**Background**
Survey companies need undisturbed cores of rock and soil from the deep seabed, for foundations and mineral studies. A string drilled from a ship moves with the swell and spoils the samples. They need a remotely operated seabed coring rig: a machine that is lowered to the bottom, stands there and drills with wireline tools while the crew stays on board.

**Goals**
- Core to 30 m below the seabed in one dive, under 2,000 m of water.
- Turn the string with 1,000 N m, and feed it with 40 kN up or down at the drill head. The full string weighs 420 kg.
- Drill a vertical hole on ground that slopes up to 10 degrees in any direction.
- Steer onto its spot while it hangs from the ship.
- Bring all cores back with the rig.

**Constraints**
- Volume: five rigs a year.
- Made ready for launch, it may be 5.8 m high at most and must fit a square of 3.6 m.
- Mass in air at most 10 t, cores included.
- Tools: the operators' standard H-size wireline set, with a 96 mm hole, 63.5 mm core, and rods of 88.9 mm by 1.5 m. An inner tube for 1.5 m of core is 73 mm thick and 1.9 m long.
- Supply: 3,000 V and 112 kW from the ship, through an armoured umbilical of 40 mm. Its 28 mm core also carries the optical fibres and may not be bent tighter than a 200 mm radius.
- The rig is lifted by this umbilical. Count on twice its weight, for the ship's motion.
- Environment: seawater, mud and cuttings.
- The builder is a steel fabricator with a machine shop. Five rigs a year justify no dies or moulds.

**Design reasoning**

**What the seabed and the ship ask**

Thirty metres in steps of 1.5 m means at least twenty rods and twenty inner tubes on board. I estimate 8.8 t, or 9.1 t with cores, which is 89 kN. Steel's buoyancy takes about 12 kN, so some 77 kN hold the rig down against 40 kN of bit load. Aluminium and oil-filled units will trim that. Recovery at twice the weight pulls with 180 kN.

**A tower around the hole**

The hole runs through the rig's centre. A mast on one side, 1.1 m out, would tip the rig with 44 kN m at full feed. Base and deck are octagons 2.2 m across, joined by a cage of eight 120 mm posts. The power module stands on top. Beside the cage it would be easier to reach, but it is 1.8 m wide and would break the 3.6 m limit. On top, its floor is 3.2 m above the ship's deck, so whoever services it needs a railed platform with a ladder, lashed beside the rig and taken away before launch; it costs deck space. That need is still missed: how the platform stands and is lashed against the ship's roll, and how it reaches in between the folded feet, has to be worked out. The model below lacks it, and may not be released for building until it has one.

**Standing level on a slope**

Fixed jacks inside the launch square would give a stance under 3.6 m. Four folding legs put the feet 4.76 m apart along a side, yet upright they fit within 3.3 m, even with the feet tilted. Each swings from 20 degrees below level to vertical. With one leg fully down on a 10 degree diagonal slope, the uphill corner still clears the ground by about 0.2 m.

Each leg has a cylinder of 100 mm bore: 210 bar x 7,854 mm² = 165 kN. Its lever is 440 mm against the foot's 1,976, so a level leg carries 37 kN, and a fully lowered one 32 kN. Weight plus a 40 kN pull on the string, shared by four feet, is 29 kN each, or about 30 on a fully lowered leg, whose foot stands closer in. The rod is 70 mm thick. Taken as a bare bar over the whole 2.26 m between pins, it buckles at 440 kN.

The beam is a welded S355 box with 15 mm sides. At 165 kN, where its top plate ends beside a 110 mm hole, the sides alone see 33 kN m / 320 cm³ plus 34 MPa of pull, about 140 MPa. Feet of 850 mm on ball joints follow the ground.

**Two metres of feed in a short mast**

The head travels 2,060 mm. A direct cylinder would need over 4.1 m when extended, and the mast is 2.6 m high. A 100/56 cylinder of 1,030 mm stroke therefore drives a crosshead, and two 10 mm ropes each way double its travel. The rod side pulls the head up: 210 bar x 5,391 mm² = 113 kN, or 56.6 kN at the head. The other side pushes it down and is relieved at 125 bar, which gives 98 kN, or 49 kN at the head.

A 63 mm rod would leave 99 kN for the pull, and after friction and the head's weight that is 2 to 3 kN too little. The thinner rod, taken as a bare bar over the whole 2.38 m between pins, buckles at about 160 kN. Each rope carries up to 28 kN and breaks at 105. The mast's 40 mm pins bend at up to 460 MPa, and their quenched and tempered steel yields at 650.

The ropes pull 230 mm from the hole's axis. With 40 kN on the string, guides 290 mm apart take that moment as 16 kN each, and the drilling torque adds 3 kN to two of them: at most 14 MPa on their PTFE-lined pads. At a friction of 0.1 the guides cost 6 to 7 kN and the sheaves 4 to 5 kN, which leaves about 39 kN downward and 45 upward. The controls read the cylinder's pressure and stop the pull at 40 kN, for which the legs are reckoned.

**Turning, gripping and unscrewing**

A 107 cm³ piston motor at 210 bar gives 358 N m. Gears of 18 and 56 teeth make that 1,110 N m at up to 720 rpm. Opposed taper roller bearings carry the hollow spindle, through which the wireline passes.

Two clamps hold the string on either side of a joint. The upper one turns on a crossed roller bearing. Its cylinder pulls 16 kN on at least 141 mm of lever, so it breaks joints with 2,270 N m, twice what the spindle can tighten. Each jaw presses with 65 kN. To hold that torque on an 88.9 mm rod, its stepped edges need an effective friction of 0.39.

**Forty-four tools within reach**

One carousel for rods and tubes together, at the same spacing, would reach 1.5 m from the hole, past the base's 1.1 m. Two carousels fit, one on each side. Each has twelve slots for two tools, with one slot left empty toward the hole: 22 rods and 22 tubes. With the barrel's own first run of 1.27 m, that makes 34 m.

Each carousel's orbital motor gives 159 N m at 100 bar, or about 540 N m after 4:1 gearing and losses. That is ample: 22 full tubes, 57 kg m², reach 4 rpm in a second with 24 N m. An arm on a self-locking 5 mm lead screw has 530 mm of travel and carries each tool 295 or 395 mm to the hole. A 16 mm lift cylinder gives 4.2 kN for less than 0.1 t. The gripper closes with 3 kN on at most 28 kg, a full inner tube.

**Bringing up the core, and the rig**

A core, its tube, the overshot and the rope weigh under 50 kg. The winch pulls 5 kN on its bare drum, to break the core free. Its rope first loops round the feed's crosshead, which gives out what the head's travel takes, so the overshot stays in place while the head moves.

The umbilical's armour is cast into a cone. The socket swings on two short 50 mm pins instead of one long pin, so that the electrical core can pass between them. At 180 kN the pins see 46 MPa in shear, the socket 89 MPa beside its pin holes, the stem 37 MPa, and its eight M16 bolts 143 MPa. The stem yields at 345, bolts and pins at 600 or more, but the socket at 200, which its holes' edges may reach: it needs a stronger steel.

**Two hundred bar outside**

The frame's posts, uprights and cross bars have flood holes, so the sea cannot crush them. The square side bearers and the front shelf's rail butt against round posts, and their welds must leave a gap there for the water. The 45 mm round braces may be welded shut, at 20 x 22.5 / 4 = 113 MPa of 355. Valve packs, junction boxes and the main motor are filled with oil at sea pressure. The computer and its supply need a dry vessel, which two driver boards share. It is of 6061 aluminium, 240 mm outside and 200 inside. Its bore sees 2 x 20 x 120² / (120² - 100²) = 131 MPa of the alloy's 240.

**Shapes for a shop without dies**

Frames are laser-cut S355 plate and sawn tube, welded and painted, with zinc anodes. Ribs have cut corners where they cross weld beads. Pin holes that must line up are bored after welding. Pins, glands and sockets are turned. Gear cases and valve blocks are milled, with both bearing seats of a part bored in one set-up. Gears are hobbed, and those of the drill head hardened. Guide rails, shims and pin keepers are stainless, and the mast's guides and shoes bronze.

Pumps, motors, valves, large bearings, thrusters, sensors and drilling tools are bought. The pump's 270 L/min at 210 bar is 94.5 kW.

**Hoses, building and service**

The head's six lines hang in free loops from a bar in the deck. Leg hoses run along the barrels, over the pins and under the floor.

The base is welded first, then takes clamps, carousel drives and legs. The cage follows, then the mast with its head, the hydraulics, loaded carousels and arms, deck and finished module. Ropes and hoses go on last. In the gearbox the pinion's bearings straddle the wheel's rim, so it is meshed from the side before the case slides over both shafts. For service, a safety block bleeds the accumulator, and the module's mesh guards unscrew.

**Check against the brief**

- Height: met, 4.85 m of 5.8 with the legs folded and the head raised for launch, and 5.2 m on level legs. Launch square: met, 3.3 m of 3.6.
- Mass: not shown; 9.1 t with cores, of 10, is an estimate, and has to be added up part by part.
- Depth of hole: met, 34 m. The cores return in the tube carousel, the last one in the barrel.
- Slope: met by geometry at 10 degrees. The lowered leg then has little in reserve, 32 kN against 30 on the estimated mass; a heavier rig needs wider leg cylinders.
- Torque: 1,110 N m before losses, so they may take only a tenth. To be tested. More asks for a higher gear ratio.
- Feed: not proven, as it rests on a friction of 0.1. The head's own weight, 1 to 2 kN, helps downward, where 39 kN and the weight just meet the target, and counts against it upward, where 45 kN less the weight leaves about 43. To be tested; if friction is higher, the push must be relieved at more than 125 bar, and the pull, once its 3 kN of reserve are gone, needs a wider cylinder.
- String: met, 420 kg is a tenth of the feed force.
- Power: met only if motor and pump together reach 85%, since the electronics take up to 0.7 kW. At a usual 90% each they draw 94.5 / 0.81 = 117 kW, a miss, so the pump needs a power limiter, which the model lacks. To be tested.
- Water depth: the vessel's tube holds by calculation. Its caps, with eight connector holes each, are to be tested under pressure.
- Umbilical: bend radius met on a straight pull, 224 mm against 200. At the full 16 degree swing the socket's foot nips the core on the stem, so their bores must widen there. Lifting at twice the weight: pins, stem and bolts hold, the socket not surely. The welds need a proof load.
- Steering by four 300 mm thrusters: to be tested. The current they must beat has to be asked of the buyer.
- Volume and tooling: met, no dies or moulds.
- Tools: met, 88.9 mm rods and 73 mm tubes.
- Seawater and mud: painted, with anodes whose life has to be worked out; the guides need a trial in grit.

Still open: on hard ground the rig could rest on two diagonal feet, with 39 kN on each from its weight alone, against 37, so the controls must keep all four loaded. That takes pressure sensors on the leg cylinders, not yet in the model. The clamps' grip depends on sharp jaws; if they slip in a trial, they must press harder. Weak spots I accept: guides and crosshead have 0.5 mm of play. The wireline's close bush has no packing, so some flushing water escapes there.

design.py (build123d, millimetres) builds the pieces and their assembly, and ends with product, the parts list, where each made piece names the folder of its shop programs. Its other words: bodies: what moves as one, the first standing still; joins: how the copies of a body hold; joints: a tree, each at 0 in the pose drawn; stops: copies that meet at the end of a range; loops: pins that close a linkage; couples: gears, screws, belts and cables; cables: drawn only; order: each copy with the way it comes from, and how far; show: about six seconds of the product at work; digs: goes into the ground; yearly: how many are made in a year; spec: the ratings, loads, sizes and flows of such a product; drives: what moves each axis; tools: tool points with their payload. Part 1 of 7:

FILE: design.py
"""Seabed wireline coring rig: four folding legs, a drilling cage and a power module."""

import math

from build123d import *


X, Y, Z = Vector(1, 0, 0), Vector(0, 1, 0), Vector(0, 0, 1)
ON_BASE = (Align.CENTER, Align.CENTER, Align.MIN)
ROOT2 = math.sqrt(2)
DRILL_POINT, JIG_POINT = math.tan(math.radians(20)), math.tan(math.radians(31))  # of a 140 and a 118 degree drill, per mm of radius
CLEAR = {3: 3.4, 4: 4.5, 5: 5.5, 6: 6.6, 8: 9, 10: 11, 12: 13.5, 16: 17.5, 20: 21}  # clearance holes by thread
PITCH = {3: 0.5, 4: 0.7, 5: 0.8, 6: 1, 8: 1.25, 10: 1.5, 12: 1.75, 16: 2, 20: 2.5}
SCREW_HEAD = {3: (5.5, 2.5), 4: (7, 3), 5: (8.5, 4), 6: (10, 5), 8: (13, 6), 10: (16, 8), 12: (18, 10), 16: (24, 14), 20: (30, 17)}  # ISO 4762: head, key
BOLT_HEAD = {8: (13, 5.3), 10: (16, 6.4), 12: (18, 7.5), 16: (24, 10)}  # ISO 4017: flats, height
NUT, LOCK_NUT = (16, 24, 14.8), (36, 55, 18)  # ISO 4032 M16, ISO 8675 M36 x 2: thread, flats, height
BONDED_SEAL = {6: (6.7, 11, 1), 20: (20.7, 28, 1.5)}  # by thread: bore, outside, thickness
WELD_GAP = 1  # root gap on one side of a plate that enters a slot
FLOOD_D = 24  # tubes have an open end or a flood hole, so that the sea fills them and does not crush them
PRESS_FIT, BEARING_FIT, BUSH_FIT, SEAL_FIT, SLIP_FIT = 0.05, 0.02, 0.08, 0.25, 0.1  # on the diameter


def polar(radius, angle):
    return radius * math.cos(math.radians(angle)), radius * math.sin(math.radians(angle))


def ring_of(radius, count, start=0):
    return [polar(radius, start + 360 * k / count) for k in range(count)]


def corners_of(a, b, centre=(0, 0)):
    return [(centre[0] + i * a, centre[1] + j * b) for i in (-1, 1) for j in (-1, 1)]


def turned_by(points, angle):
    c, s = polar(1, angle)
    return [(x * c - y * s, x * s + y * c) for x, y in points]


def all_round(points, start=0):
    return [p for k in range(4) for p in turned_by(points, start + 90 * k)]


def both_sides(points):
    """The points of the right-hand half, and those of the left, half a turn on."""
    return [*points, *turned_by(points, 180)]


# Base, cage and deck: an octagon, HALF to its long sides and DIAGONAL to its short ones
HALF, DIAGONAL, RIM_R = 1100, 1273, 120
RING_T, RING_HALF, RING_DIAGONAL = 12, 935, 1030
SOLE_DIAGONAL = 850  # the sole is wider at the corners, where it takes the pull of the leg brackets
WEB_T, WEB_INSET = 10, 50
WEB_HALF, WEB_DIAGONAL = HALF - WEB_INSET - WEB_T, DIAGONAL - WEB_INSET - WEB_T  # inner faces
LONG_WEB = round(2 * (WEB_DIAGONAL * ROOT2 - WEB_HALF)) - 1
SHORT_WEB = round(2 * (WEB_HALF * ROOT2 - WEB_DIAGONAL)) - 1
SOLE_Z, FLOOR_Z = 383, 575  # underside of the sole, top of the floor
UNDER_FLOOR = FLOOR_Z - RING_T
BASE_H = UNDER_FLOOR - SOLE_Z - RING_T
RIB_W, RIB_PITCH, BASE_CORNER_RIB, DECK_CORNER_RIBS = 46, 241, 215, (75, 220)
BASE_BEAM_Y, BEAM_HOLE_D, BEAM_HOLE_PITCH = 330, 90, 230
DIAGONAL_BEAM = WEB_DIAGONAL - round((BASE_BEAM_Y + WEB_T) * ROOT2) - 5
SKID, SKID_L, SKID_GAP, SKID_Y = (80, 30, 3), 630, 20, 1050
BOSS_D, BOSS_H, BOSS_INSET, BOSS_PITCH, CORNER_BOSS = 40, 35, 28, 230, 170
RING_BOLTS = all_round([(HALF - BOSS_INSET, (k - 2.5) * BOSS_PITCH) for k in range(6)]) + all_round([(DIAGONAL - BOSS_INSET, s * CORNER_BOSS) for s in (-1, 1)], 45)
ANODE_D, ANODE_H, ANODE_STUD, ANODE_X = 56, 16, 10, 425
FOOT_RING_Z, HEAD_RING_Z = FLOOR_Z + BOSS_H, 3080
POST_D, POST_WALL, POST_A, POST_B = 120, 10, 645, 1015
POSTS = all_round([(POST_B, -POST_A), (POST_B, POST_A)])
POST_L = HEAD_RING_Z - FOOT_RING_Z - RING_T
BRACE_D, BRACE_WALL, BRACE_ANGLE, BRACE_L = 45, 4, 50, 540
RUNG_T, RUNG_W, RUNG_BOW, RUNG_LEVELS = 40, 30, 115, (1400, 1855, 2775)  # bowed inward, round the folded leg's cylinder
RUNG_OUT, RUNG_SPAN = (POST_A + POST_B) / ROOT2, (POST_B - POST_A) / ROOT2
LADDER, LADDER_WALL, LADDER_X, LADDER_Y = 70, 4, 275, -650
LADDER_LEVELS, LADDER_BAR_WALL, LADDER_FOOT, LADDER_BOLT = (885, 1515, 2145, 2715), 8, 140, 53
UPRIGHTS = [(-LADDER_X, LADDER_Y), (LADDER_X, LADDER_Y)]
LADDER_BACK, LADDER_FRONT = LADDER_Y + LADDER / 2, LADDER_Y - LADDER / 2
SHELF_Z, SHELF_T, SHELF_FRONT, SHELF_RAIL = 1805, 8, -1050, 30
HANGER_Z, HANGER_T = 1326, 8
DECK_FLANGE_Z, DECK_Z = HEAD_RING_Z + RING_T + BOSS_H, 3247
DECK_H = DECK_Z - DECK_FLANGE_Z - 2 * RING_T
DECK_HUB_R, SPOKE_W, SPOKE_START = 300, 150, 330
LUG_T, DECK_LUG_W, DECK_LUG_H, DECK_LUG_R = 20, 140, 70, 34

# Legs: sizes run outward from the hinge and up from it
HINGE_R, HINGE_Z = 1390, 465
RAM_R, RAM_Z = 1165, 935  # the cylinder's pin on the frame
LEG_W, LEG_SIDE_T, LEG_SKIN_T, LEG_ROOT_R = 152, 15, 8, 100
LEG_L, LEG_TIP_TOP, LEG_TIP_BOTTOM = 2045, 60, -168
LEG_PIN, LEG_LUG_R, LEG_LUG_START, DOUBLER_T = (1880, 215), 78, 1663, 20
LEG_HOLES = [(171 + 253 * k, 10 - 6 * k, 85 if k < 4 else 110) for k in range(8)]
LEG_ANODES = [(550, 0), (1562, -24)]
LEG_DRAINS = [260 + 265 * k for k in range(6)]
LEG_INSIDE = LEG_W - 2 * LEG_SIDE_T
LEG_PAD_START, LEG_PAD_T, NOSE_SLOPE_L = 1900, 25, 125
LEG_FOLD, LEG_SENSOR_X = (-20, 90), 110
BRACKET_T, BRACKET_GAP, BRACKET_NOSE_R, BRACKET_TOP_R = 30, 162, 90, 75
BRACKET_RIB_W, BRACKET_RIB_R, BRACKET_RIB_Z, BRACKET_RIBS = 20, 1250, 630, (290, 100)
BRACKET_OUTSIDE = BRACKET_GAP + 2 * BRACKET_T
BRACKET_TOOTH_R = 1060  # a bracket runs through the rim to here, welded to floor and sole
CORNER_WEB, CORNER_WING = BRACKET_GAP, (SHORT_WEB - BRACKET_OUTSIDE) / 2
HINGE_BOSS_D, HINGE_BOSS_L = 110, BRACKET_GAP - 1
PIN_D, BUSH_D, BUSH_L = 60, 65, 40
PIN_HEAD, PIN_LIP = 8, 6  # height of a pin's head and of its cap, and how far they overhang
PIN_FLAT, PIN_KEEPER, PIN_KEEPER_BOLTS = 31, (28, 110), ((45, -40), (45, 40))  # a keeper plate lies against a flat on the head and on the cap, so that neither turns

# Leg cylinders: sizes run along the cylinder from its pin on the frame
RAM_D, RAM_BORE, RAM_ROD = 125, 100, 70
RAM_L = math.hypot(HINGE_R + LEG_PIN[0] - RAM_R, HINGE_Z + LEG_PIN[1] - RAM_Z)
RAM_DIP = math.degrees(math.atan2(RAM_Z - HINGE_Z - LEG_PIN[1], HINGE_R + LEG_PIN[0] - RAM_R))
EYE_T, EYE_R, EYE_NECK, EYE_FOOT = 80, 60, 70, 84
RAM_CAP_L, BARREL_L, ROD_L, ROD_LEAD_IN = 30, 990, 1150, (0.45, 3)  # the seals go onto the rod over a fitting cone in its thread
BARREL_START = EYE_NECK + RAM_CAP_L
RAM_HEAD_D, RAM_HEAD_BORE, RAM_HEAD_L, RAM_HEAD_LAP, SEAL_LEAD_IN = 132, 103, 125, 6, (1.5, 5.5)  # the seals pass its port without touching
RAM_PORTS, PORT_BOSS, PORT_BOSS_NOSE, PORT_SEAT_R, PORT_WAY = (22, 1025), (28, 15), 2, 60.5, 6  # along the barrel; a welded boss gives each its flat face
GLAND_FLANGE, GLAND_SPIGOT, GLAND_COVER_T, GLAND_BOLTS = 20, 70, 15, ring_of(59, 16, 11.25)
PISTON_L, PISTON_RECESS, PISTON_SEALS = 70, 10, (14, 45)
SEAL_W, SEAL_H, CUP_FLARE = 7.5, 10, 0.7  # U-cups, in grooves 1 longer
G14, G38, G12, G34 = (13.16, 1.337), (16.66, 1.337), (20.96, 1.814), (26.44, 1.814)  # ISO 228 port threads: diameter, pitch

# Feet
FOOT_X, FOOT_D, FOOT_T, FOOT_Z, FOOT_TILT = 1976, 850, 20, 70, 25
BALL_D, BALL_Z, BALL_NECK, BALL_THREAD, BALL_PLAY = 100, 165, 50, (36, 2), 0.15
BALL_STALK, BALL_THREAD_L = HINGE_Z + LEG_TIP_BOTTOM - BALL_Z, LEG_PAD_T + LOCK_NUT[2] + 2
SOCKET_D, SOCKET_CAP_T, SOCKET_BOLTS = 220, 30, ring_of(85, 8, 22.5)
SOCKET_H = BALL_Z - FOOT_Z - FOOT_T
FOOT_RIBS, FOOT_RIB_T, FOOT_RIB_TIP = 8, 25, 34
SPIKE_R, SPIKE_D, STUD_R, STUD_D, STUD_H = 385, 60, 345, 40, 48

# H-size wireline tools
ROD_D, ROD_BORE, ROD_LENGTH, ROD_THREAD, ROD_PIN = 88.9, 77.8, 1500, (83, 8.467), 45
TUBE_D, TUBE_BORE, TUBE_LENGTH, TUBE_HEAD, SPEAR_L, SPEAR_D = 73, 66.7, 1895, 360, 70, 22
BIT_D, CORE_D, BIT_L, REAMER_L, OUTER_D, OUTER_LENGTH = 96, 63.5, 70, 130, 92, 1950
OVERSHOT_D, OVERSHOT_L, OVERSHOT_PARK = 56, 380, -50

# Mast and feed
MAST_W, MAST_TOP, MAST_WEB_T, MAST_SIDE_T, MAST_INSIDE = 200, 3205, 10, 12, 130
MAST_FOOT_T, MAST_FOOT_W, MAST_CAP_L, MAST_CAP_SLOT = 20, 290, 110, (57, 66, 26)  # the wireline's slot: its middle, length and width
MAST_CAP_CORNER = 30  # the crosshead's rails go in past it
MAST_BASE = FLOOR_Z + MAST_FOOT_T
MAST_H, MAST_OUTSIDE = MAST_TOP - MAST_BASE, MAST_INSIDE + 2 * MAST_SIDE_T
RAIL_W, RAIL_T, RAIL_Y = 40, 20, -245  # the rails' front face
MAST_FRONT = LADDER_BACK + MAST_WEB_T
MAST_FOOT_BOLTS, MAST_BOLT_X = corners_of(120, 130, (0, -430)), 88
MAST_HOLES = [(x, z) for z in range(1000, 2700, 170) for x in (-35, 35)]
FEED_Y, FEED_PIN_Z, FEED_D, FEED_BORE, FEED_ROD, FEED_BARREL_L = -500, 650, 115, 100, 56, 1190
FEED_STROKE, FEED_DOWN = 2060, 700  # the head stands FEED_DOWN under its highest place; at its lowest, the string's top joint lies between the two clamps
FEED_STOP, FEED_STOP_BOLTS = (80, 40, 20), (18, 48)  # its places along the mast's side run from the front
SHEAVE_PITCH, SHEAVE_D, SHEAVE_W, SHEAVE_X, ROPE_D, GROOVE_PITCH = 180, 196, 32, 23.5, 10, 15  # 18 rope diameters
LIFT_ROPE_X, PULL_ROPE_X = SHEAVE_X + GROOVE_PITCH / 2, SHEAVE_X - GROOVE_PITCH / 2  # two ropes each way, one on each side of the cylinder's axis
SHEAVE_Y, SHEAVE_LEVELS, SHEAVE_PIN, SHEAVE_BUSH, LOOP_SHEAVE_W = FEED_Y + SHEAVE_PITCH, (705, 3125), 40, 44, 14
CROSSHEAD_Z = FEED_PIN_Z + FEED_BARREL_L + 20 + FEED_DOWN / 2  # underside of the yoke
YOKE_T, YOKE_W, YOKE_THREAD, FORK_T, FORK_GAP, FORK_PIN = 30, 100, (36, 2), 12, 80, 105
CROSS_RAIL, CROSS_RAIL_Z, CROSS_RAIL_SCREWS = (1160, 20, 8), 1940, [40 + 270 * k for k in range(5)]
SHOE, SHOE_BOLTS, SHOE_WEB = (84, 70, 11), corners_of(30, 18), 4.5
TERMINAL_L, TERMINAL_THREAD, TENSIONER_GAP, TENSIONER_STUD = 70, 16, 25, 75

# Drill head: heights from a level SUB_REACH above the shoulder between saver sub and string
HEAD_Z, SUB_REACH = 2785 - FEED_DOWN, 40
SHOULDER_Z = HEAD_Z - SUB_REACH
CARRIAGE_T, CARRIAGE_TOP, CARRIAGE_Y = 20, 420, RAIL_Y + RAIL_T + 10
GUIDE, GUIDE_X, GUIDE_LEVELS, GUIDE_BOLT_X, GUIDE_BOLT_PITCH, GUIDE_PLAY, SLIDE_PAD_T = (62, 50, 70), 80, (95, 385), 118, 22, 0.5, 2
ROPE_LUG, ROPE_LUG_Z, PULL_LUG_W, PULL_LUG_Z = (116, 50, 25), 170, 70, 118
FEED_STOP_Y, FEED_STOP_Z = RAIL_Y - FEED_STOP[0] - 1, HEAD_Z + FEED_DOWN + ROPE_LUG_Z + ROPE_LUG[2] + FEED_STOP[1] / 2
CASE_W, CASE_Y, CASE_R, CASE_Z, CASE_H, LID_H = 260, (-178, 235), 25, 60, 118, 62
LID_Z, LID_TOP = CASE_Z + CASE_H, CASE_Z + CASE_H + LID_H
CHEEK_T, CHEEK_BOLTS = 12, [(y, z) for y in (-140, -100, 150) for z in (82, 125)]
LID_BOLTS, MOTOR_END_BOLTS = [[(s * x, y) for s in (-1, 1) for x, y in half] for half in (((108, -155), (112, -70)), ((112, 92), (108, 210)))]
LID_DOWELS, DOWEL_D, DOWEL_L = [(-60, -155), (75, 212)], 10, 30
DOWEL_SLOT, DOWEL_DEPTH = 12, DOWEL_L / 2 + 3  # the first dowel enters a slot in the lid, which points at the second
MODULE, WHEEL_TEETH, PINION_TEETH, BACKLASH = 4, 56, 18, 0.2
PINION_Y = MODULE * (WHEEL_TEETH + PINION_TEETH) / 2
GEAR_Z, GEAR_W, GEAR_SEAT, GEAR_ROOM_Z, GEAR_ROOM = 122, 50, 95, 108, (238, 100)
TAPER, TAPER_CUP, TAPER_CONE, TAPER_Z = (90, 160, 32.5), 26, 30, (80, 214)  # 30218; the backs of the two cups
CUP_SHIM_T, CASE_OIL_PORT, CASE_DRAIN_Z, SPEED_PROBE_L = 1, (-95, 30), 116, 45
PINION_BEARING, PINION_BEARING_Z, PINION_TOP = (55, 90, 18), (94, 182), 204  # 6011
OIL_SEAL, WATER_SEAL, LIP_GRIP = (90, 110, 12), (80, 100, 10), 1.3
OIL_SEAL_Z = CASE_Z + 4  # the lower seal goes in from the oil's side, onto a shoulder that takes the case's pressure
SPINDLE_Z, SPINDLE_TOP, SPINDLE_BORE, SPINDLE_THREAD, SPINDLE_KEY = 50, 290, 60, (72, 3), (22, 14, 45)
KEY_SINK, SPINDLE_THREAD_L = 9, 44
SWIVEL_D, SWIVEL_FLANGE, SWIVEL_H, SWIVEL_BOLTS, SWIVEL_PORT_Z, SWIVEL_SPOT = 114, (150, 14), 110, ring_of(66, 4, 45), 70, (32, 3)
RETAINER_T, RETAINER_PILOT, SEAT_LEAD_IN = 10, 2, 1
SWIVEL_Z, SWIVEL_TOP = LID_TOP + RETAINER_T, LID_TOP + RETAINER_T + SWIVEL_H
SAE_C_PILOT, SAE_C_PILOT_L, SAE_C_BOLTS, SAE_C_SHAFT, SAE_C_SHAFT_L = 127, 12.7, 181, 31.75, 56  # SAE J744: flange 127-2, shaft 32-1
MOTOR_BEND, MOTOR_SEAT_Z, MOTOR_SEAT_Y = 32, 220, 76

# Magazines, on bolted crossed roller bearings 115 x 240 x 28
MAGAZINE_X, MAGAZINE_ROWS, MAGAZINE_SLOTS, MAGAZINE_R = 645, (250, 350), 12, 390
TRAY_Z, TRAY_T, TRAY_R, COMB_T, COMB_LOW, COMB_HIGH = 780, 15, 404, 4, 1300, {"Rod": 2100, "Tube": 2240}
POCKET_T, POCKET_RING_R, POCKET_D = 8, 195, {"Rod": ROD_THREAD[0] + 10, "Tube": TUBE_D + 10}  # each tool's foot stands in a pocket, out of which the arm lifts it
TOOL_D, COMB_PLAY = {"Rod": ROD_D, "Tube": TUBE_D}, 8
LIP_T, LIP_R, LIP_PLAY, LIP_NIP = 5, 217, 1, 1.5  # rubber pads on the upper comb, near the grip, keep the tools upright
KEEPER_Z, KEEPER_T, KEEPER_R, KEEPER_GAP = 1325, 12, (400, 440), 120  # a fixed ring shuts every slot but the one toward the hole
KEEPER_EAR, KEEPER_BOLTS, KEEPER_LUG = (POST_B - MAGAZINE_X, 535, 40), ((-20, 0), (20, 0)), (90, 30)
MAGAZINE_TUBE, MAGAZINE_WALL, MAGAZINE_FLANGE = 100, 8, 180
SLEW, SLEW_PITCH, SLEW_SINK, SLEW_SEAT_T = (115, 240, 28), 178, 8.6, 5
SLEW_INNER, SLEW_OUTER = ring_of(69.5, 12, 15), ring_of(108.5, 12, 15)
INDEX_TEETH, INDEX_PINION_TEETH, INDEX_W, INDEX_HUB = 68, 17, 30, (50, 23)
INDEX_X = MODULE * (INDEX_TEETH + INDEX_PINION_TEETH) / 2
INDEX_Z = FLOOR_Z + SLEW_SEAT_T + SLEW[2]
MAGAZINE_Z = INDEX_Z + 2 + INDEX_W
PROBE_THREAD = (18, 1)

# Orbital motors: body diameter, length, pilot, flange, bolt offset, bolt, shaft diameter, shaft length
INDEX_MOTOR = (92, 135, 60, 110, 42, 10, 25, 62)
ARM_MOTOR = (60, 105, 36, 70, 26, 6, 14, 35)
WINCH_MOTOR = (125, 255, 82, 140, 54, 12, 32, 70)
MOTOR_FLANGE_T = 15
KEYS = {14: (5, 2), 25: (8, 3), 32: (10, 3), SAE_C_SHAFT: (7.94, 3.5)}  # DIN 6885 and SAE J744, by shaft: width, height above the shaft

# Tool arms: along the arm from the hole's axis, heights from the bed's underside
BED_Z, BED_X, BED_W, BEARER, BEARER_WALL = {"Rod": 2530, "Tube": 2880}, (165, 1045), 260, 60, 4
ARM_STROKE, ARM_OVERTRAVEL, ARM_ENDS, ARM_END, ARM_AXIS = 530, 10, (170, 896), (180, 92, 20), -48
ARM_GUIDE_D, ARM_GUIDE_Y, ARM_GUIDE_SINK, ARM_BOLT_Y = 30, 58, 8, 76
ARM_SLIDE, ARM_SLIDE_X, ARM_BUSH = (140, 180, 80), 260 + ARM_STROKE, (30, 34, 30)
LEAD_D, LEAD, LEAD_NUT, LEAD_FLANGE, LEAD_NUT_BOLT = 24, 5, (36, 45), (60, 10), 24
LEAD_BUSH, LEAD_HEAD_BUSH, LEAD_HEAD_L, LEAD_COLLAR = (16, 18, 17, 24, 1), (32, 36, 16, 44, 2), 36, (37, 6)  # flanged bushes take the thrust: bore, outside, length, flange and its thickness
LIFT, LIFT_TABLE, LIFT_STROKE, LIFT_BOLTS, LIFT_SINK = (100, 130, 107), (20, 200), 15, corners_of(15, 25), 9
GRIP_X, LIFT_X, LIFT_TOP = ARM_STROKE - ARM_OVERTRAVEL, ARM_SLIDE_X - ARM_SLIDE[0] / 2, ARM_AXIS - ARM_SLIDE[2] / 2  # as parked: the grip's axis, the lift's front and top
GRIPPER, GRIPPER_BOLTS, GRIPPER_BAR, GRIPPER_BAR_X = (120, 260, 76), corners_of(85, 20), (40, 202, 28), 15
GRIPPER_X = LIFT_X - LIFT_TABLE[0] - GRIPPER[0]
GRIPPER_Z, GRIPPER_STROKE, GRIPPER_JAW = -152, 16, (30, 60)
FINGER_Y, FINGER_T, FINGER_W, FINGER_REACH, FINGER_DROPS, FINGER_BOLTS = 61, 16, 100, GRIPPER_X - GRIP_X, (148, 228), corners_of(32, 17)
INSERT, INSERT_BOLT, INSERT_SINK, INSERT_LEAD_IN, INSERT_SHIM_T = (64, 40), 24, 6, (4, 2.5), 0.3  # the shim makes up for the finger's spring, so that both inserts bear
SERRATION, SERRATION_R, SERRATION_LEVELS = (2, 1.2), 10, [3 + 4 * k for k in range(9)]  # the grooves' width and depth
INSERT_T, INSERT_VEE = {"Rod": 10, "Tube": 18}, {"Rod": (36, 6.5), "Tube": (40, 8)}
UPPER_SHELF, FASCIA_H, APRON_H, APRON_END = ((-1045, -370), (-655, -760)), 80, 190, -365
APRON_ROWS = ((85, 14, 7), (135, 10, 5))  # holes for hose clips: how far down, diameter and number
APRON_PITCH = 32

# Foot clamps and breakout
CLAMP, CLAMP_POCKET, CLAMP_BORE, CLAMP_LID_T, CLAMP_BOLTS = (260, 140, 80), (200, 72, 70), 112, 8, corners_of(80, 54)
JAW, JAW_OPEN, JAW_STROKE, JAW_GROOVES, JAW_GROOVE_DEPTH = (44, 71.6, 69.6), 109, 20, (12, 58), 13  # a jaw ends its stroke 0.6 past a centred rod, and so centres it
JAW_STEPS = [(56 - 8 * k, 2.3 * (k + 1)) for k in range(5)]  # width and depth: a stepped vee, whose edges bite into the rod
CLAMP_RAM, CLAMP_AXIS, CLAMP_RAM_BOLTS, CLAMP_ROD = (90, 76, 90), 42, corners_of(34, 26), 28
PEDESTAL_H, SLEW_SHIM_T, TABLE_T = 60, 2, 20
TABLE_Z = FLOOR_Z + PEDESTAL_H + SLEW[2] + SLEW_SHIM_T
BREAKOUT_LEVER, BREAKOUT_ANCHOR, BREAKOUT_SWING, BREAKOUT_PIN = polar(220, 80), (-650, 260), 50, 20  # the cylinder has 141 mm of lever at both ends of the swing
PIN_BOSS_D, PIN_BOSS_SINK = 50, 10
BREAKOUT_Z = (FLOOR_Z + TABLE_Z) / 2

# Power module
POD_HALF, POD_DIAGONAL, POD_Z, POD_FLOOR_T, ROOF_TOP, ROOF_T = 895, 1082, 3580, 10, 4445, 8
POD_UNDER, ROOF_UNDER = POD_Z - POD_FLOOR_T, ROOF_TOP - ROOF_T
POD_H = ROOF_UNDER - POD_Z
WINDOW_W, WINDOW_T, WINDOW_OUT, WINDOW_Y = 1256, 8, 885, 421
GUARD, GUARD_BORDER, GUARD_T, GUARD_NOTCH = (1230, 770), 24, 6, (170, 130)
GUARD_BOLTS = [(s * x, t * y) for s in (-1, 1) for t in (-1, 1) for x, y in ((603, 240), (330, 373))]
MESH_T, MESH_PITCH, MESH_HOLE, MESH_COUNT = 3, 40, 35, (29, 18)
PANEL_W, PANEL_OUT, PANEL_PITCH, PANEL_HOLE, PANEL_COUNT = 165, 1065, 28, 18, (5, 28)
PLATE_T, POD_POST = 20, (1000, 1090)
POD_PAD, POD_PAD_R, POD_PAD_BOLTS = (230, 140, 12), 995, corners_of(70, 46)
SKID_INNER = 895
NECK_D, NECK_WALL, NECK_FLANGE, NECK_BOLTS, NECK_HOLE = 260, 10, (410, 12), ring_of(175, 8, 22.5), 200
NECK_BEAM, NECK_BEAM_Z, NECK_BEAM_DIP = (80, 70, 5), 3390, 6
COLUMN, COLUMN_WALL = 160, 8
ROOF_SLOTS = [(x, y) for x in (-400, -150, 0, 150, 400) for y in (-640, 640)] + [(x, y) for x in (-110, 110) for y in (-400, 400)]
ROOF_HUB_D, ROOF_HUB_H, STEM_BOLTS = 240, 80, ring_of(98, 8, 22.5)
GUARD_RING_Z, GUARD_RING, CARRIER_RING, GUARD_RING_BOLTS = 4748, (520, 665, 20), (525, 660, 15), ring_of(592, 12)
CARRIER_SLOT = 15  # radial slots keep the plastic ring centred as it shrinks and swells
ROOF_LUG, ROOF_LUG_R, ROOF_LUG_EYE, LUG_CHEEK = (705, 195), 45, 36, (76, 8)
ROOF_LUG_HOLES, ROOF_VENTS = [(500 + 70 * k, 100) for k in range(4)], all_round([(1010, s * 90) for s in (-1, 1)], 45)
STEM_Z, STEM_TOP, STEM_D, STEM_BORE, STEM_FLANGE_T, STEM_COLLAR = ROOF_TOP + ROOF_HUB_H, 4850, 90, 44, 20, (160, 4745)
LIFT_PIN_Z, LIFT_PIN_D, LIFT_EAR_W, LIFT_SWING = 4912, 50, 150, 16
LIFT_PIN_L, LIFT_PIN_HEAD, LIFT_PIN_PLAY, LIFT_PIN_SCREWS = 46, 84, 0.5, ring_of(35, 4, 45)  # two short pins leave the middle to the core
TERMINATION_D, TERMINATION_Z, NOSE_Z, NOSE_D, TOP_Z = 142, 4980, 5040, (184, 68), 5200
UMBILICAL_D, CORE_CABLE_D, CORE_WAY, CORE_BEND, CORE_Z, CORE_HOLE = 40, 28, 36, 224, 4317, (70, 4372)  # the core runs down the stem and turns on 8 diameters
NOSE_THREAD, SOCKET_FOOT, BASKET_D, BASKET_NECK = (110, 3, 30), 4860, 86, 8  # the armour wedges in a cone 4.5 diameters long

# Wireline winch
WINCH_AT, DRUM_D, DRUM_WALL, DRUM_L, DRUM_FLANGE, DRUM_BOSS = (-120, -620, 3890), 200, 8, 440, (260, 12), (80, 50)
WINCH_CHEEK, WINCH_CHEEK_T, WINCH_INSIDE, WINCH_BARS, WINCH_BAR_D = (290, 185), 15, 466, ((-105, 166), (105, 166)), 30
DRUM_BAY, DIVIDER_D, DIVIDER_T = 52, 296, 5
DRUM_GROOVES, DRUM_GROOVE = [80 + 22 * k for k in range(10)], (4, 1.5)  # from the idle end; width and depth
STUB_FLANGE, STUB_BOLTS = (110, 12), ring_of(40, 4, 45)
WIRE_D, WIRE_SHEAVE, WIRE_SHEAVE_Z, WIRE_PIN, COLUMN_SLOT = 6, (104, 116, 20), 4060, 20, (22, 190)
WIRE_BUSH, FAIRLEAD_T, FAIRLEAD_ROOT, FAIRLEAD_R = (20, 23, 20), 8, (-160, 220), 35
FAIRLEAD_Y = FEED_Y + SHEAVE_PITCH / 2 + WIRE_SHEAVE[0] / 2
WIRE_WAYS = (((0, -538), 70), ((0, FEED_Y + SHEAVE_PITCH / 2), 30))  # in the module's floor: down to the crosshead, and up again

# Thrusters
THRUSTER_R, THRUSTER_Z, PROPELLER_D, DUCT_L, DUCT_D = 825, 3900, 300, 140, 350
THRUSTER_STAND, THRUSTER_STAND_L, THRUSTER_BOLTS = (160, 120, 8), 220, corners_of(92, 56)
DRAIN_BLOCK, DRAIN_BLOCK_AT = (70, 120, 45), (0, 680, 0)  # it gathers the leak oil of their piston motors

# Valve packs: across, up and out from the middle of the back's lower edge
PACK, PACK_POCKET, PACK_R = (260, 410, 166), (210, 360, 70), 12
GASKET_T, GASKET_FITTED, PANE_T, PACK_LID_T = 2, 1.6, 12, 8
PACK_BOLTS = [(s * 117, y) for s in (-1, 1) for y in (13, 141, 269, 397)] + [(0, 13), (0, 397)]
PACK_FEET = corners_of(85, 28, (0, 48))
PACK_WINDOW = ((-92, 120), (-80, 85), (22, 85), (84, 165), (84, 345), (68, 375), (-34, 375), (-92, 275))
VALVE_LEVELS, VALVE_THREAD = [58 + 42 * k for k in range(8)], (22.22, 1.814)  # SAE 10-4 cavities, 7/8-14 UNF
VALVE_SEAT, VALVE_THREAD_L, VALVE_CORE_L, VALVE_NOSE_D = (23.9, 2.5), 14, 23, 12
VALVE_LANDS, VALVE_PORTS, VALVE_PORT_D = ((19.05, 39), (17.47, 55), (15.87, 64)), {"B": 18.3, "P": 34, "A": 50}, 8  # diameters, and depths from the cavity's mouth
VALVE_PORT_L, EXPANDER_SEAT = 85, (10, 30)
TRANSMITTER_X, TRANSMITTER_H, TRANSMITTER_PORT_L, TRANSMITTER_WAY, GAUGED_LEVELS = -60, 40, 17, 4, VALVE_LEVELS[4:]  # four stations have a pressure transmitter on port A
VALVE_SIDES, GALLERIES = {"A": -1, "B": 1, "P": 1}, {"P": (28, 58), "T": (0, 18)}  # the side that a port is drilled from; a gallery's place across, and out from the back
BOARD_OUTPUTS, BOARD_BUS, BOARD_INPUTS = [(22 * k - 77, 25) for k in range(8)], (88, -4), [(22 * k - 77, -25) for k in range(4)]  # the middles of its sockets
BOARD, BOARD_HOLES, BOARD_AT, STANDOFF_H = (200, 70, 2), corners_of(95, 30), (65, 205), 8
PACK_PLACES = {"front": (-217, -738, SHELF_Z), "upper": (-680, -420, BED_Z["Rod"] + RING_T), "module": (600, 0, POD_Z)}
BOX, BOX_POCKET, BOX_AT, BOX_FIXINGS = (100, 200, 50), (72, 172, 40), (-55, LADDER_FRONT, 2680), ((-20, 35), (20, 35))
BOX_BOLTS = [(s * 43, y) for s in (-1, 1) for y in (7, 100, 193)]
BOX_WINDOW = ((-31, 40), (-24, 22), (6, 22), (31, 55), (31, 165), (24, 180), (-6, 180), (-31, 145))
HEADER, HEADER_AT, HEADER_X, HEADER_LEVELS = (150, 435, 70), (440, -880, SHELF_Z), 24, [70 + 45 * k for k in range(8)]
HEADER_FACE, HEADER_BOLTS, HEADER_FEET = (105, 380, 3), corners_of(42, 178, (0, 225)), ((-58, 35), (58, 35))

# Pressure vessel
VESSEL_AT, VESSEL_D, VESSEL_BORE, VESSEL_L = (-400, -240, 3730), 240, 200, 400
VESSEL_CAP_T, VESSEL_SPIGOT, VESSEL_BOLTS, VESSEL_PLUGS = 30, 22, ring_of(110, 6), [(0, 10), *ring_of(58, 7, -90)]
SADDLE_T, SADDLE_FOOT, SADDLE_BOLT = 6, 70, (90, 48)
CHASSIS, CHASSIS_FOOT, CHASSIS_EARTH = (340, 160, 6), (64, 30), (232, 0)
CHASSIS_Y, CHASSIS_SCREWS, CHASSIS_BOARDS = -20, ((-22, -42), (22, -42)), ((125, -38), (125, 38))
SUPPLY_SCREWS, COMPUTER_SCREWS = ((70, 0), (200, 0)), ((285, -62), (285, 62))
PLUG_THREAD, PACK_PLUG = (16, 1.5), (65, 130)

# Bought units on feet: diameter and length, or a box's length, width and height, and the places of their bolts
POWER_AT, POWER_MOTOR, POWER_AXIS, POWER_BOLTS = (0, 305), (380, 760), 210, corners_of(280, 200)
PUMP_PILOT, PUMP_SHAFT, PUMP_BOLTS = (180, 9), (45, 60), ring_of(112, 4, 45)  # ISO 3019-2 four-bolt flange 180 B4, splined shaft
TRANSFORMER_AT, TRANSFORMER, TRANSFORMER_BOLTS = (330, -200), (280, 450), corners_of(125, 125)
FILTER_AT, FILTER_BOLTS = (-640, 30), ((0, -70), (0, 70))
POWER_BOX_AT, POWER_BOX, POWER_BOX_BOLTS = (0, 500), (400, 160, 170), corners_of(220, 55)
ROOF_EARTH, LUG = (-360, 500), (13, 22, 1.5)  # the frame's earth stud, and its cable lug
RESERVOIR_AT, RESERVOIR, RESERVOIR_BOLTS = (-340, 690), (400, 820), corners_of(175, 175)
WATER_PUMP_AT, WATER_PUMP_BOLTS = (340, 690), corners_of(130, 110)
ACCUMULATOR_AT, ACCUMULATOR_BOLTS = (0, 780), corners_of(85, 85)
COOLER_AT, COOLER, COOLER_BOLTS, SAFETY_BLOCK = (-660, 580), (140, 700), corners_of(70, 70), (70, 70, 80)
BASE_BOX_AT = (0, 850)
DECK_BOX_AT, DECK_BOX, DECK_BOX_BOLTS = (0, -1020), (410, 140, 80), ((-160, 0), (160, 0))
COMPENSATOR, COMPENSATOR_X, COMPENSATOR_Y, COMPENSATOR_BOLTS = (116, 316), 88, -735, ring_of(42, 3, 30)
COMPENSATOR_CAP, COMPENSATOR_THREAD, GAUGE_AIM = 45, (30, 2), 240
HOLDING_BLOCK, HOLDING_BOLTS = (150, 110, 170), ((-45, -68), (45, -68), (0, 68))
HOLDING_PLACES = {"front": (135, -900), "upper": (-440, -640)}
SENSOR_BLOCK_AT = (305, -930)
FOOT_BOLTS, UNIT_FOOT_T, TANK_FOOT_T = ((-20, 0), (20, 0)), 12, 14  # the bolts of lamps, cameras and sensors; the feet of light and of heavy units
POD_LAMPS = [(s * 520, t * 770, 90 * t + 35 * s * t) for t in (-1, 1) for s in (-1, 1)]  # x, y, heading
DECK_LAMPS = [(s * 1035, y, aim) for s in (-1, 1) for y, aim in ((-400, -90), (230, 90))]
CAMERAS, SONAR_AT, BEACON_AT = [(s * 44, -800, -90) for s in (-1, 1)], (-100, -600, 0), (350, -130, 0)
POD_COMPENSATORS = ((-270, -430), (270, -430))
ALTIMETER_AT, HOLE_CAMERA_AT = (60, 540, 0), (220, 430, -117)

# Openings for hoses and cables
FLOOR_WAYS = [(-200, -505), (200, -505), (-505, 415), (330, 240), (-90, 560)]
POD_WAYS = [(-635, 305), (-445, 45), (-120, -417), (-240, 680), (600, 300)]
HOSE_BAR_Y, HOSE_BAR_W, HOSE_LANES = 640, 70, {"speed": (-80, 9), "pressure": (-40, 36), "valve": (0, 9), "return": (40, 36), "drain": (95, 21), "water": (150, 23)}  # x and diameter of the head's lines
RAM_WAYS, RAM_WAY_D, NIPPLE_L, ADAPTOR_L, SOCKET_HOLE = [(1140, -44), (1140, 44)], 60, 16, 24, 14
SHELF_WAYS, UPPER_SHELF_WAY, WAY_D = [(-440, -800), (0, -770), (440, -790)], (-460, -420), 100
GROMMET_WALL, GROMMET_LIP, LANE_ROOM = 2, (4, 2.5), 5

# Small bought units: diameter, length and stalk
POD_LAMP, DECK_LAMP, CAMERA, SONAR, BEACON, ALTIMETER = (120, 140, 150), (105, 100, 80), (80, 130, 127), (100, 160, 70), (85, 235), (90, 140)
ACCUMULATOR, FILTER, PLUG_L = (180, 620), (105, 330), 36


def heading(a, b):
    """The direction, in radians, of an outline's straight from corner a to corner b."""
    (ax, ay, ar), (bx, by, br) = (*a, 0)[:3], (*b, 0)[:3]
    return math.atan2(by - ay, bx - ax) + math.asin((ar - br) / math.hypot(bx - ax, by - ay))


def outline(*corners):
    """A face from corners that run anticlockwise: (x, y) is sharp, (x, y, r) an arc about that point, hollow if r is negative."""
    straights = []
    for a, b in zip(corners, corners[1:] + corners[:1]):
        way = Vector(math.cos(heading(a, b)), math.sin(heading(a, b)))
        straights.append([Vector(*c[:2]) + way.cross(Z) * (*c, 0)[2] for c in (a, b)])
    edges = []
    for (start, end), (following, _) in zip(straights, straights[1:] + straights[:1]):
        edges.append(Edge.make_line(start, end))
        if (following - end).length > 1e-6:
            edges.append(Edge.make_tangent_arc(end, end - start, following))
    return Face(Wire(edges))


def octagon(half, diagonal, radius):
    a, b = half - radius, (diagonal - radius) * ROOT2 - half + radius
    return outline(*[(x, y, radius) for x, y in all_round([(a, -b), (a, b)])])


def half_section(*corners):
    """Half the section of a turned piece, from corners (r, z) or (r, z, chamfer)."""
    points = []
    for before, corner, after in zip(corners[-1:] + corners[:-1], corners, corners[1:] + corners[:1]):
        here = Vector(corner[0], 0, corner[1])
        points += [here + (Vector(c[0], 0, c[1]) - here).normalized() * corner[2] for c in (before, after)] if len(corner) == 3 else [here]
    return Face(Wire.make_polygon(points))


def gear_face(teeth):
    """Involute spur teeth of 20 degrees, with one tooth on +x."""
    pitch, angle = MODULE * teeth / 2, math.radians(20)
    base, root, tip = pitch * math.cos(angle), pitch - 1.25 * MODULE, pitch + MODULE
    fillet = root + MODULE / 2
    start = max(base, fillet)

    def flank(r):
        roll = math.acos(min(base / r, 1))
        return math.degrees((math.pi * MODULE / 2 - BACKLASH) / (2 * pitch) + math.tan(angle) - angle - math.tan(roll) + roll)

    edges, step, land = [], 360 / teeth, math.degrees(0.1 * MODULE / root)
    for middle in [k * step for k in range(teeth)]:
        for side in (-1, 1):
            foot, (low, *involute) = middle + side * (step / 2 - land), [polar(r, middle + side * flank(r)) for r in (fillet, start, (start + tip) / 2, tip)]
            edges += [Edge.make_tangent_arc(polar(root, foot), polar(1, foot - 90 * side), low), Edge.make_three_point_arc(*involute)]
            if start > fillet:
                edges.append(Edge.make_line(low, involute[0]))
        edges += [Edge.make_line(involute[-1], polar(tip, middle - flank(tip))), Edge.make_line(polar(root, foot), polar(root, foot + 2 * land))]
    return Face(Wire(edges))


def at(x=0, y=0, z=0, up=Z, along=None):
    """A place: the piece's z points along up, its x along `along`."""
    return Plane((x, y, z), along or (Y if abs(up.X) > 0.9 else X), up).location


def holes(points, d):
    """Round holes in the open sketch."""
    with Locations(*points):
        Circle(d / 2, mode=Mode.SUBTRACT)


def bores(places, d, depth):
    """Flat-bottomed holes in the open part, each down the -z of its place."""
    with Locations(*places):
        Cylinder(d / 2, depth, align=(Align.CENTER, Align.CENTER, Align.MAX), mode=Mode.SUBTRACT)


def drillings(places, d, depth):
    """Blind holes in the open part that end in the point of a jig's drill."""
    hole = Solid.revolve(half_section((0, 0), (d / 2, 0), (d / 2, -depth), (0, -depth - d / 2 * JIG_POINT)), 360, Axis.Z)
    with Locations(*places):
        add(hole, mode=Mode.SUBTRACT)


def tapped(places, thread, depth, drilled=None, point=DRILL_POINT):
    """Blind tapped holes in the open part: the thread, the core drill beyond it, and the drill's point."""
    d, pitch = thread if isinstance(thread, tuple) else (thread, PITCH[thread])
    core, drilled = round((d - pitch) * 20) / 40, drilled or depth + 2 * pitch
    hole = Solid.revolve(half_section((0, 0), (d / 2, 0), (d / 2, -depth), (core, -depth), (core, -drilled), (0, -drilled - core * point)), 360, Axis.Z)
    with Locations(*places):
        add(hole, mode=Mode.SUBTRACT)


def lead_ins(places, d):
    """Chamfers the mouths of bores in the open part."""
    with Locations(*places):
        Cone(d / 2, d / 2 + SEAT_LEAD_IN, SEAT_LEAD_IN, align=(Align.CENTER, Align.CENTER, Align.MAX), mode=Mode.SUBTRACT)


def on(points, z, up=Z):
    """Places on a level face."""
    return [at(x, y, z, up) for x, y in points]


def make_strip(length, width, thickness, openings=(), d=0):
    """A rectangular plate from the origin in x, centred in y."""
    with BuildPart() as strip:
        with BuildSketch():
            Rectangle(length, width, align=(Align.MIN, Align.CENTER))
            if openings:
                holes(openings, d)
        extrude(amount=thickness)
    return strip.part


def make_ring(outer, inner, thickness, bolts=(), d=0):
    with BuildPart() as ring:
        with BuildSketch():
            Circle(outer / 2)
            Circle(inner / 2, mode=Mode.SUBTRACT)
            if bolts:
                holes(bolts, d)
        extrude(amount=thickness)
    return ring.part


def make_gusset(corners, thickness):
    with BuildPart() as gusset:
        extrude(outline(*corners), thickness, Z)
    return gusset.part


def box_section(width, height, wall):
    with BuildSketch() as section:
        RectangleRounded(width, height, 2 * wall)
        RectangleRounded(width - 2 * wall, height - 2 * wall, wall, mode=Mode.SUBTRACT)
    return section.sketch


def make_box_tube(width, height, wall, length):
    with BuildPart() as tube:
        extrude(box_section(width, height, wall), length)
    return tube.part


# Base, cage and deck

def make_flange_ring(diagonal):
    with BuildPart() as ring:
        with BuildSketch():
            add(octagon(HALF, DIAGONAL, RIM_R))
            add(octagon(RING_HALF, diagonal, RIM_R), mode=Mode.SUBTRACT)
        extrude(amount=RING_T)
    return ring.part


def make_base_flange():
    return make_flange_ring(SOLE_DIAGONAL)


def make_deck_flange():
    return make_flange_ring(DIAGONAL - HALF + RING_HALF)


def near(centre, points, angle=0):
    return [(centre[0] + x, centre[1] + y) for x, y in turned_by(points, angle)]


def motor_bolts(motor):
    return corners_of(motor[4], motor[4])


LADDER_BOLTS = [p for upright in UPRIGHTS for p in corners_of(LADDER_BOLT, LADDER_BOLT, upright)]
TANK_BOLTS = near(RESERVOIR_AT, RESERVOIR_BOLTS) + near(WATER_PUMP_AT, WATER_PUMP_BOLTS) + near(ACCUMULATOR_AT, ACCUMULATOR_BOLTS) + near(COOLER_AT, COOLER_BOLTS)


def unit_bolts(*units):
    return [p for x, y, angle in units for p in near((x, y), FOOT_BOLTS, angle + 90)]


def pack_opening(which):
    """Under a valve pack: its four bolts, and the middle of the opening for its feed and return."""
    x, y, _ = PACK_PLACES[which]
    angle = 90 if which == "module" else 0
    return near((x, y), [(u, -w) for u, w in PACK_FEET], angle), near((x, y), [(0, -46)], angle)


def make_floor():
    with BuildPart() as floor:
        with BuildSketch():
            add(octagon(HALF, DIAGONAL, RIM_R))
            holes([(0, 0)], CLAMP_BORE)
            holes(CLAMP_BOLTS + LADDER_BOLTS + MAST_FOOT_BOLTS, 12)
            holes(TANK_BOLTS + near(BASE_BOX_AT, DECK_BOX_BOLTS), 10)
            holes(SLEW_OUTER + both_sides(near((MAGAZINE_X, 0), SLEW_OUTER)), 8)
            holes(both_sides([(MAGAZINE_X, 0)]), PROBE_THREAD[0])
            holes(both_sides([(MAGAZINE_X + INDEX_X, 0)]), INDEX_MOTOR[2] + 0.2)
            holes(both_sides(near((MAGAZINE_X + INDEX_X, 0), motor_bolts(INDEX_MOTOR))), INDEX_MOTOR[5])
            holes(UPRIGHTS, FLOOD_D)
            holes(unit_bolts(ALTIMETER_AT, HOLE_CAMERA_AT), CLEAR[8])
            holes(FLOOR_WAYS, WAY_D)
            holes(all_round(RAM_WAYS, 45), RAM_WAY_D)
            holes([ALTIMETER_AT[:2]], SOCKET_HOLE)
        extrude(amount=RING_T)
    return floor.part


def make_long_web(height):
    return make_strip(LONG_WEB, height, WEB_T, [(LONG_WEB / 2 + s * ANODE_X, 0) for s in (-1, 1)], ANODE_STUD)


def make_base_long_web():
    return make_long_web(BASE_H)


def make_deck_long_web():
    return make_long_web(DECK_H)


def make_base_corner_web():
    return make_strip(CORNER_WEB, BASE_H, WEB_T, [(CORNER_WEB / 2 + RAM_WAYS[1][1], 0)], RAM_WAY_D)  # the leg's cable passes here


def make_base_corner_wing():
    return make_strip(CORNER_WING, BASE_H, WEB_T)


def make_deck_corner_web():
    return make_strip(SHORT_WEB, DECK_H, WEB_T)


def make_beam(length, height, d):
    count = int(length // BEAM_HOLE_PITCH)
    return make_strip(length, height, WEB_T, [(length / 2 + (k - (count - 1) / 2) * BEAM_HOLE_PITCH, 0) for k in range(count)], d)


def make_base_beam():
    return make_beam(2 * WEB_HALF, BASE_H, BEAM_HOLE_D)


def make_base_diagonal():
    return make_beam(DIAGONAL_BEAM, BASE_H, BEAM_HOLE_D)


def make_deck_diagonal():
    return make_beam(WEB_DIAGONAL - SPOKE_START, DECK_H, BEAM_HOLE_D / 2)


def make_deck_spoke():
    return make_beam(WEB_HALF - SPOKE_START, DECK_H, BEAM_HOLE_D / 2)


def make_rib(height):
    snipe = 8  # clears the web's fillet welds
    return make_gusset(((0, snipe), (snipe, 0), (RIB_W, 0), (RIB_W, height), (snipe, height), (0, height - snipe)), WEB_T)


def make_base_rib():
    return make_rib(BASE_H)


def make_deck_rib():
    return make_rib(DECK_H)


def make_base_skid():
    return make_box_tube(*SKID, SKID_L)


def make_bolt_boss():
    return make_ring(BOSS_D, 16, BOSS_H)


def make_pin_boss():
    """The shoulder of the breakout cylinder's pin sits in it, so that the thread takes no bending."""
    with BuildPart() as boss:
        Cylinder(PIN_BOSS_D / 2, BOSS_H, align=ON_BASE)
        bores([at(z=BOSS_H)], 16, BOSS_H)
        bores([at(z=BOSS_H)], BREAKOUT_PIN, PIN_BOSS_SINK)
    return boss.part

def make_cage_foot_ring():
    notch = RAM_R - BRACKET_TOP_R - 4
    with BuildPart() as ring:
        with BuildSketch():
            add(octagon(HALF, DIAGONAL, RIM_R))
            add(octagon(RING_HALF, RING_DIAGONAL, RIM_R), mode=Mode.SUBTRACT)
            with PolarLocations(notch, 4, 45):
                RectangleRounded(300, BRACKET_OUTSIDE + 2 * BRACKET_RIB_W + 8, 10, align=(Align.MIN, Align.CENTER), mode=Mode.SUBTRACT)
            holes(RING_BOLTS, CLEAR[16])
            holes(POSTS, FLOOD_D)
        extrude(amount=RING_T)
    return ring.part


def make_cage_head_ring():
    with BuildPart() as ring:
        with BuildSketch():
            add(octagon(HALF, DIAGONAL, RIM_R))
            add(octagon(RING_HALF, RING_DIAGONAL, RIM_R), mode=Mode.SUBTRACT)
            with Locations((0, LADDER_BACK - 1)):
                Rectangle(2 * RING_HALF, LADDER + 20, align=(Align.CENTER, Align.MAX))
            holes(RING_BOLTS, CLEAR[16])
            holes(POSTS + UPRIGHTS, FLOOD_D)
        extrude(amount=RING_T)
    return ring.part


def make_post():
    return make_ring(POST_D, POST_D - 2 * POST_WALL, POST_L)


def make_knee_brace():
    with BuildPart() as brace:
        with BuildSketch(Plane.XY.offset(-BRACE_D)):
            Circle(BRACE_D / 2)
            Circle(BRACE_D / 2 - BRACE_WALL, mode=Mode.SUBTRACT)
        extrude(amount=BRACE_L + 2 * BRACE_D)
        split(bisect_by=Plane.XY.rotated((0, BRACE_ANGLE - 90, 0)))
        split(bisect_by=Plane(Pos(0, 0, BRACE_L) * Rot(0, BRACE_ANGLE, 0)), keep=Keep.BOTTOM)
    return brace.part


def make_rung():
    radius = round((RUNG_SPAN**2 + RUNG_BOW**2) / (2 * RUNG_BOW))
    with BuildPart() as rung:
        with BuildSketch():
            with Locations((radius - RUNG_BOW, 0)):
                Circle(radius + RUNG_W / 2)
                Circle(radius - RUNG_W / 2, mode=Mode.SUBTRACT)
            Rectangle(2 * RUNG_BOW, 2 * RUNG_SPAN, align=(Align.MAX, Align.CENTER), mode=Mode.INTERSECT)
            holes([(0, -RUNG_SPAN), (0, RUNG_SPAN)], POST_D)
        extrude(amount=RUNG_T)
    return rung.part


def make_ladder_post():
    return make_box_tube(LADDER, LADDER, LADDER_WALL, HEAD_RING_Z - FLOOR_Z - RING_T)


def make_ladder_bar(front=()):
    """A cross bar: the mast bolts to its back (-y here); front: places along it that are tapped in the other wall."""
    length = 2 * LADDER_X - LADDER
    with BuildPart() as bar:
        extrude(box_section(LADDER, LADDER, LADDER_BAR_WALL), length)
        bores([at(-LADDER / 2, 0, length / 2, -X)], FLOOD_D / 2, LADDER / 2)
        bores([at(0, -LADDER / 2, length / 2 + s * MAST_BOLT_X, -Y) for s in (-1, 1)], 8, LADDER / 2)
        if front:
            bores([at(0, LADDER / 2, length / 2 + x, Y) for x in front], 6, LADDER / 2)
    return bar.part


def make_ladder_top_bar():
    return make_ladder_bar([BOX_AT[0] + x for x, _ in BOX_FIXINGS])


def make_ladder_foot():
    with BuildPart() as foot:
        with BuildSketch():
            RectangleRounded(LADDER_FOOT, LADDER_FOOT, 12)
            holes(corners_of(LADDER_BOLT, LADDER_BOLT), CLEAR[12])
            Circle(FLOOD_D / 2, mode=Mode.SUBTRACT)
        extrude(amount=RING_T)
    return foot.part


HEADER_FOOT_BOLTS = near(HEADER_AT, [(u, -w) for u, w in HEADER_FEET])


def make_front_shelf():
    half, (bolts, feed) = POST_A - 35, pack_opening("front")
    with BuildPart() as shelf:
        with BuildSketch():
            add(outline((-half, SHELF_FRONT), (half, SHELF_FRONT), (half, LADDER_FRONT - 80), (half - 80, LADDER_FRONT), (80 - half, LADDER_FRONT), (-half, LADDER_FRONT - 80)))
            holes([(-POST_A, -POST_B), (POST_A, -POST_B)], POST_D)
            holes(bolts + HEADER_FOOT_BOLTS, CLEAR[10])
            holes(near(HOLDING_PLACES["front"], HOLDING_BOLTS), 8)
            holes(unit_bolts((*SENSOR_BLOCK_AT, 90)), CLEAR[8])
            holes(feed + SHELF_WAYS, WAY_D)
            with Locations((HEADER_AT[0], HEADER_AT[1] - HEADER[2] / 2)):
                SlotCenterToCenter(2 * HEADER_X, 44, mode=Mode.SUBTRACT)
        extrude(amount=SHELF_T)
    return shelf.part


def make_shelf_rail():
    return make_box_tube(SHELF_RAIL, SHELF_RAIL, 3, 2 * POST_A - POST_D)


def make_compensator_hanger():
    reach = LADDER_FRONT - COMPENSATOR_Y
    with BuildPart() as hanger:
        with BuildSketch():
            add(outline((-COMPENSATOR_X, 0, 60), (COMPENSATOR_X, 0, 60), (COMPENSATOR_X + 60, reach), (-COMPENSATOR_X - 60, reach)))
            for side in (-1, 1):
                holes(near((side * COMPENSATOR_X, 0), COMPENSATOR_BOLTS), CLEAR[8])
        extrude(amount=HANGER_T)
    return hanger.part


def make_upper_shelf():
    inner, (bolts, feed) = BEARER / 2 - LADDER_X, pack_opening("upper")
    with BuildPart() as shelf:
        with BuildSketch():
            add(outline(*UPPER_SHELF, (APRON_END, UPPER_SHELF[1][1]), (APRON_END, LADDER_BACK + 15), (inner, LADDER_BACK + 15), (inner, -BED_W / 2), (-BED_X[1], -BED_W / 2)))
            holes(bolts, CLEAR[10])
            holes(near(HOLDING_PLACES["upper"], HOLDING_BOLTS), 8)
            holes([*feed, UPPER_SHELF_WAY], WAY_D)
        extrude(amount=RING_T)
    return shelf.part


def make_shelf_fascia():
    return make_strip(round(math.dist(*UPPER_SHELF)) - 14, FASCIA_H, WEB_T)


def make_shelf_apron():
    length = APRON_END - UPPER_SHELF[1][0]
    with BuildPart() as apron:
        with BuildSketch():
            add(outline((0, -FASCIA_H), (60, -APRON_H - 20), (length, 20 - APRON_H), (length, 0), (0, 0)))
            for drop, d, count in APRON_ROWS:
                with Locations((length / 2 + 20, -drop)), GridLocations(APRON_PITCH, 0, count, 1):
                    Circle(d / 2, mode=Mode.SUBTRACT)
        extrude(amount=WEB_T)
    return apron.part
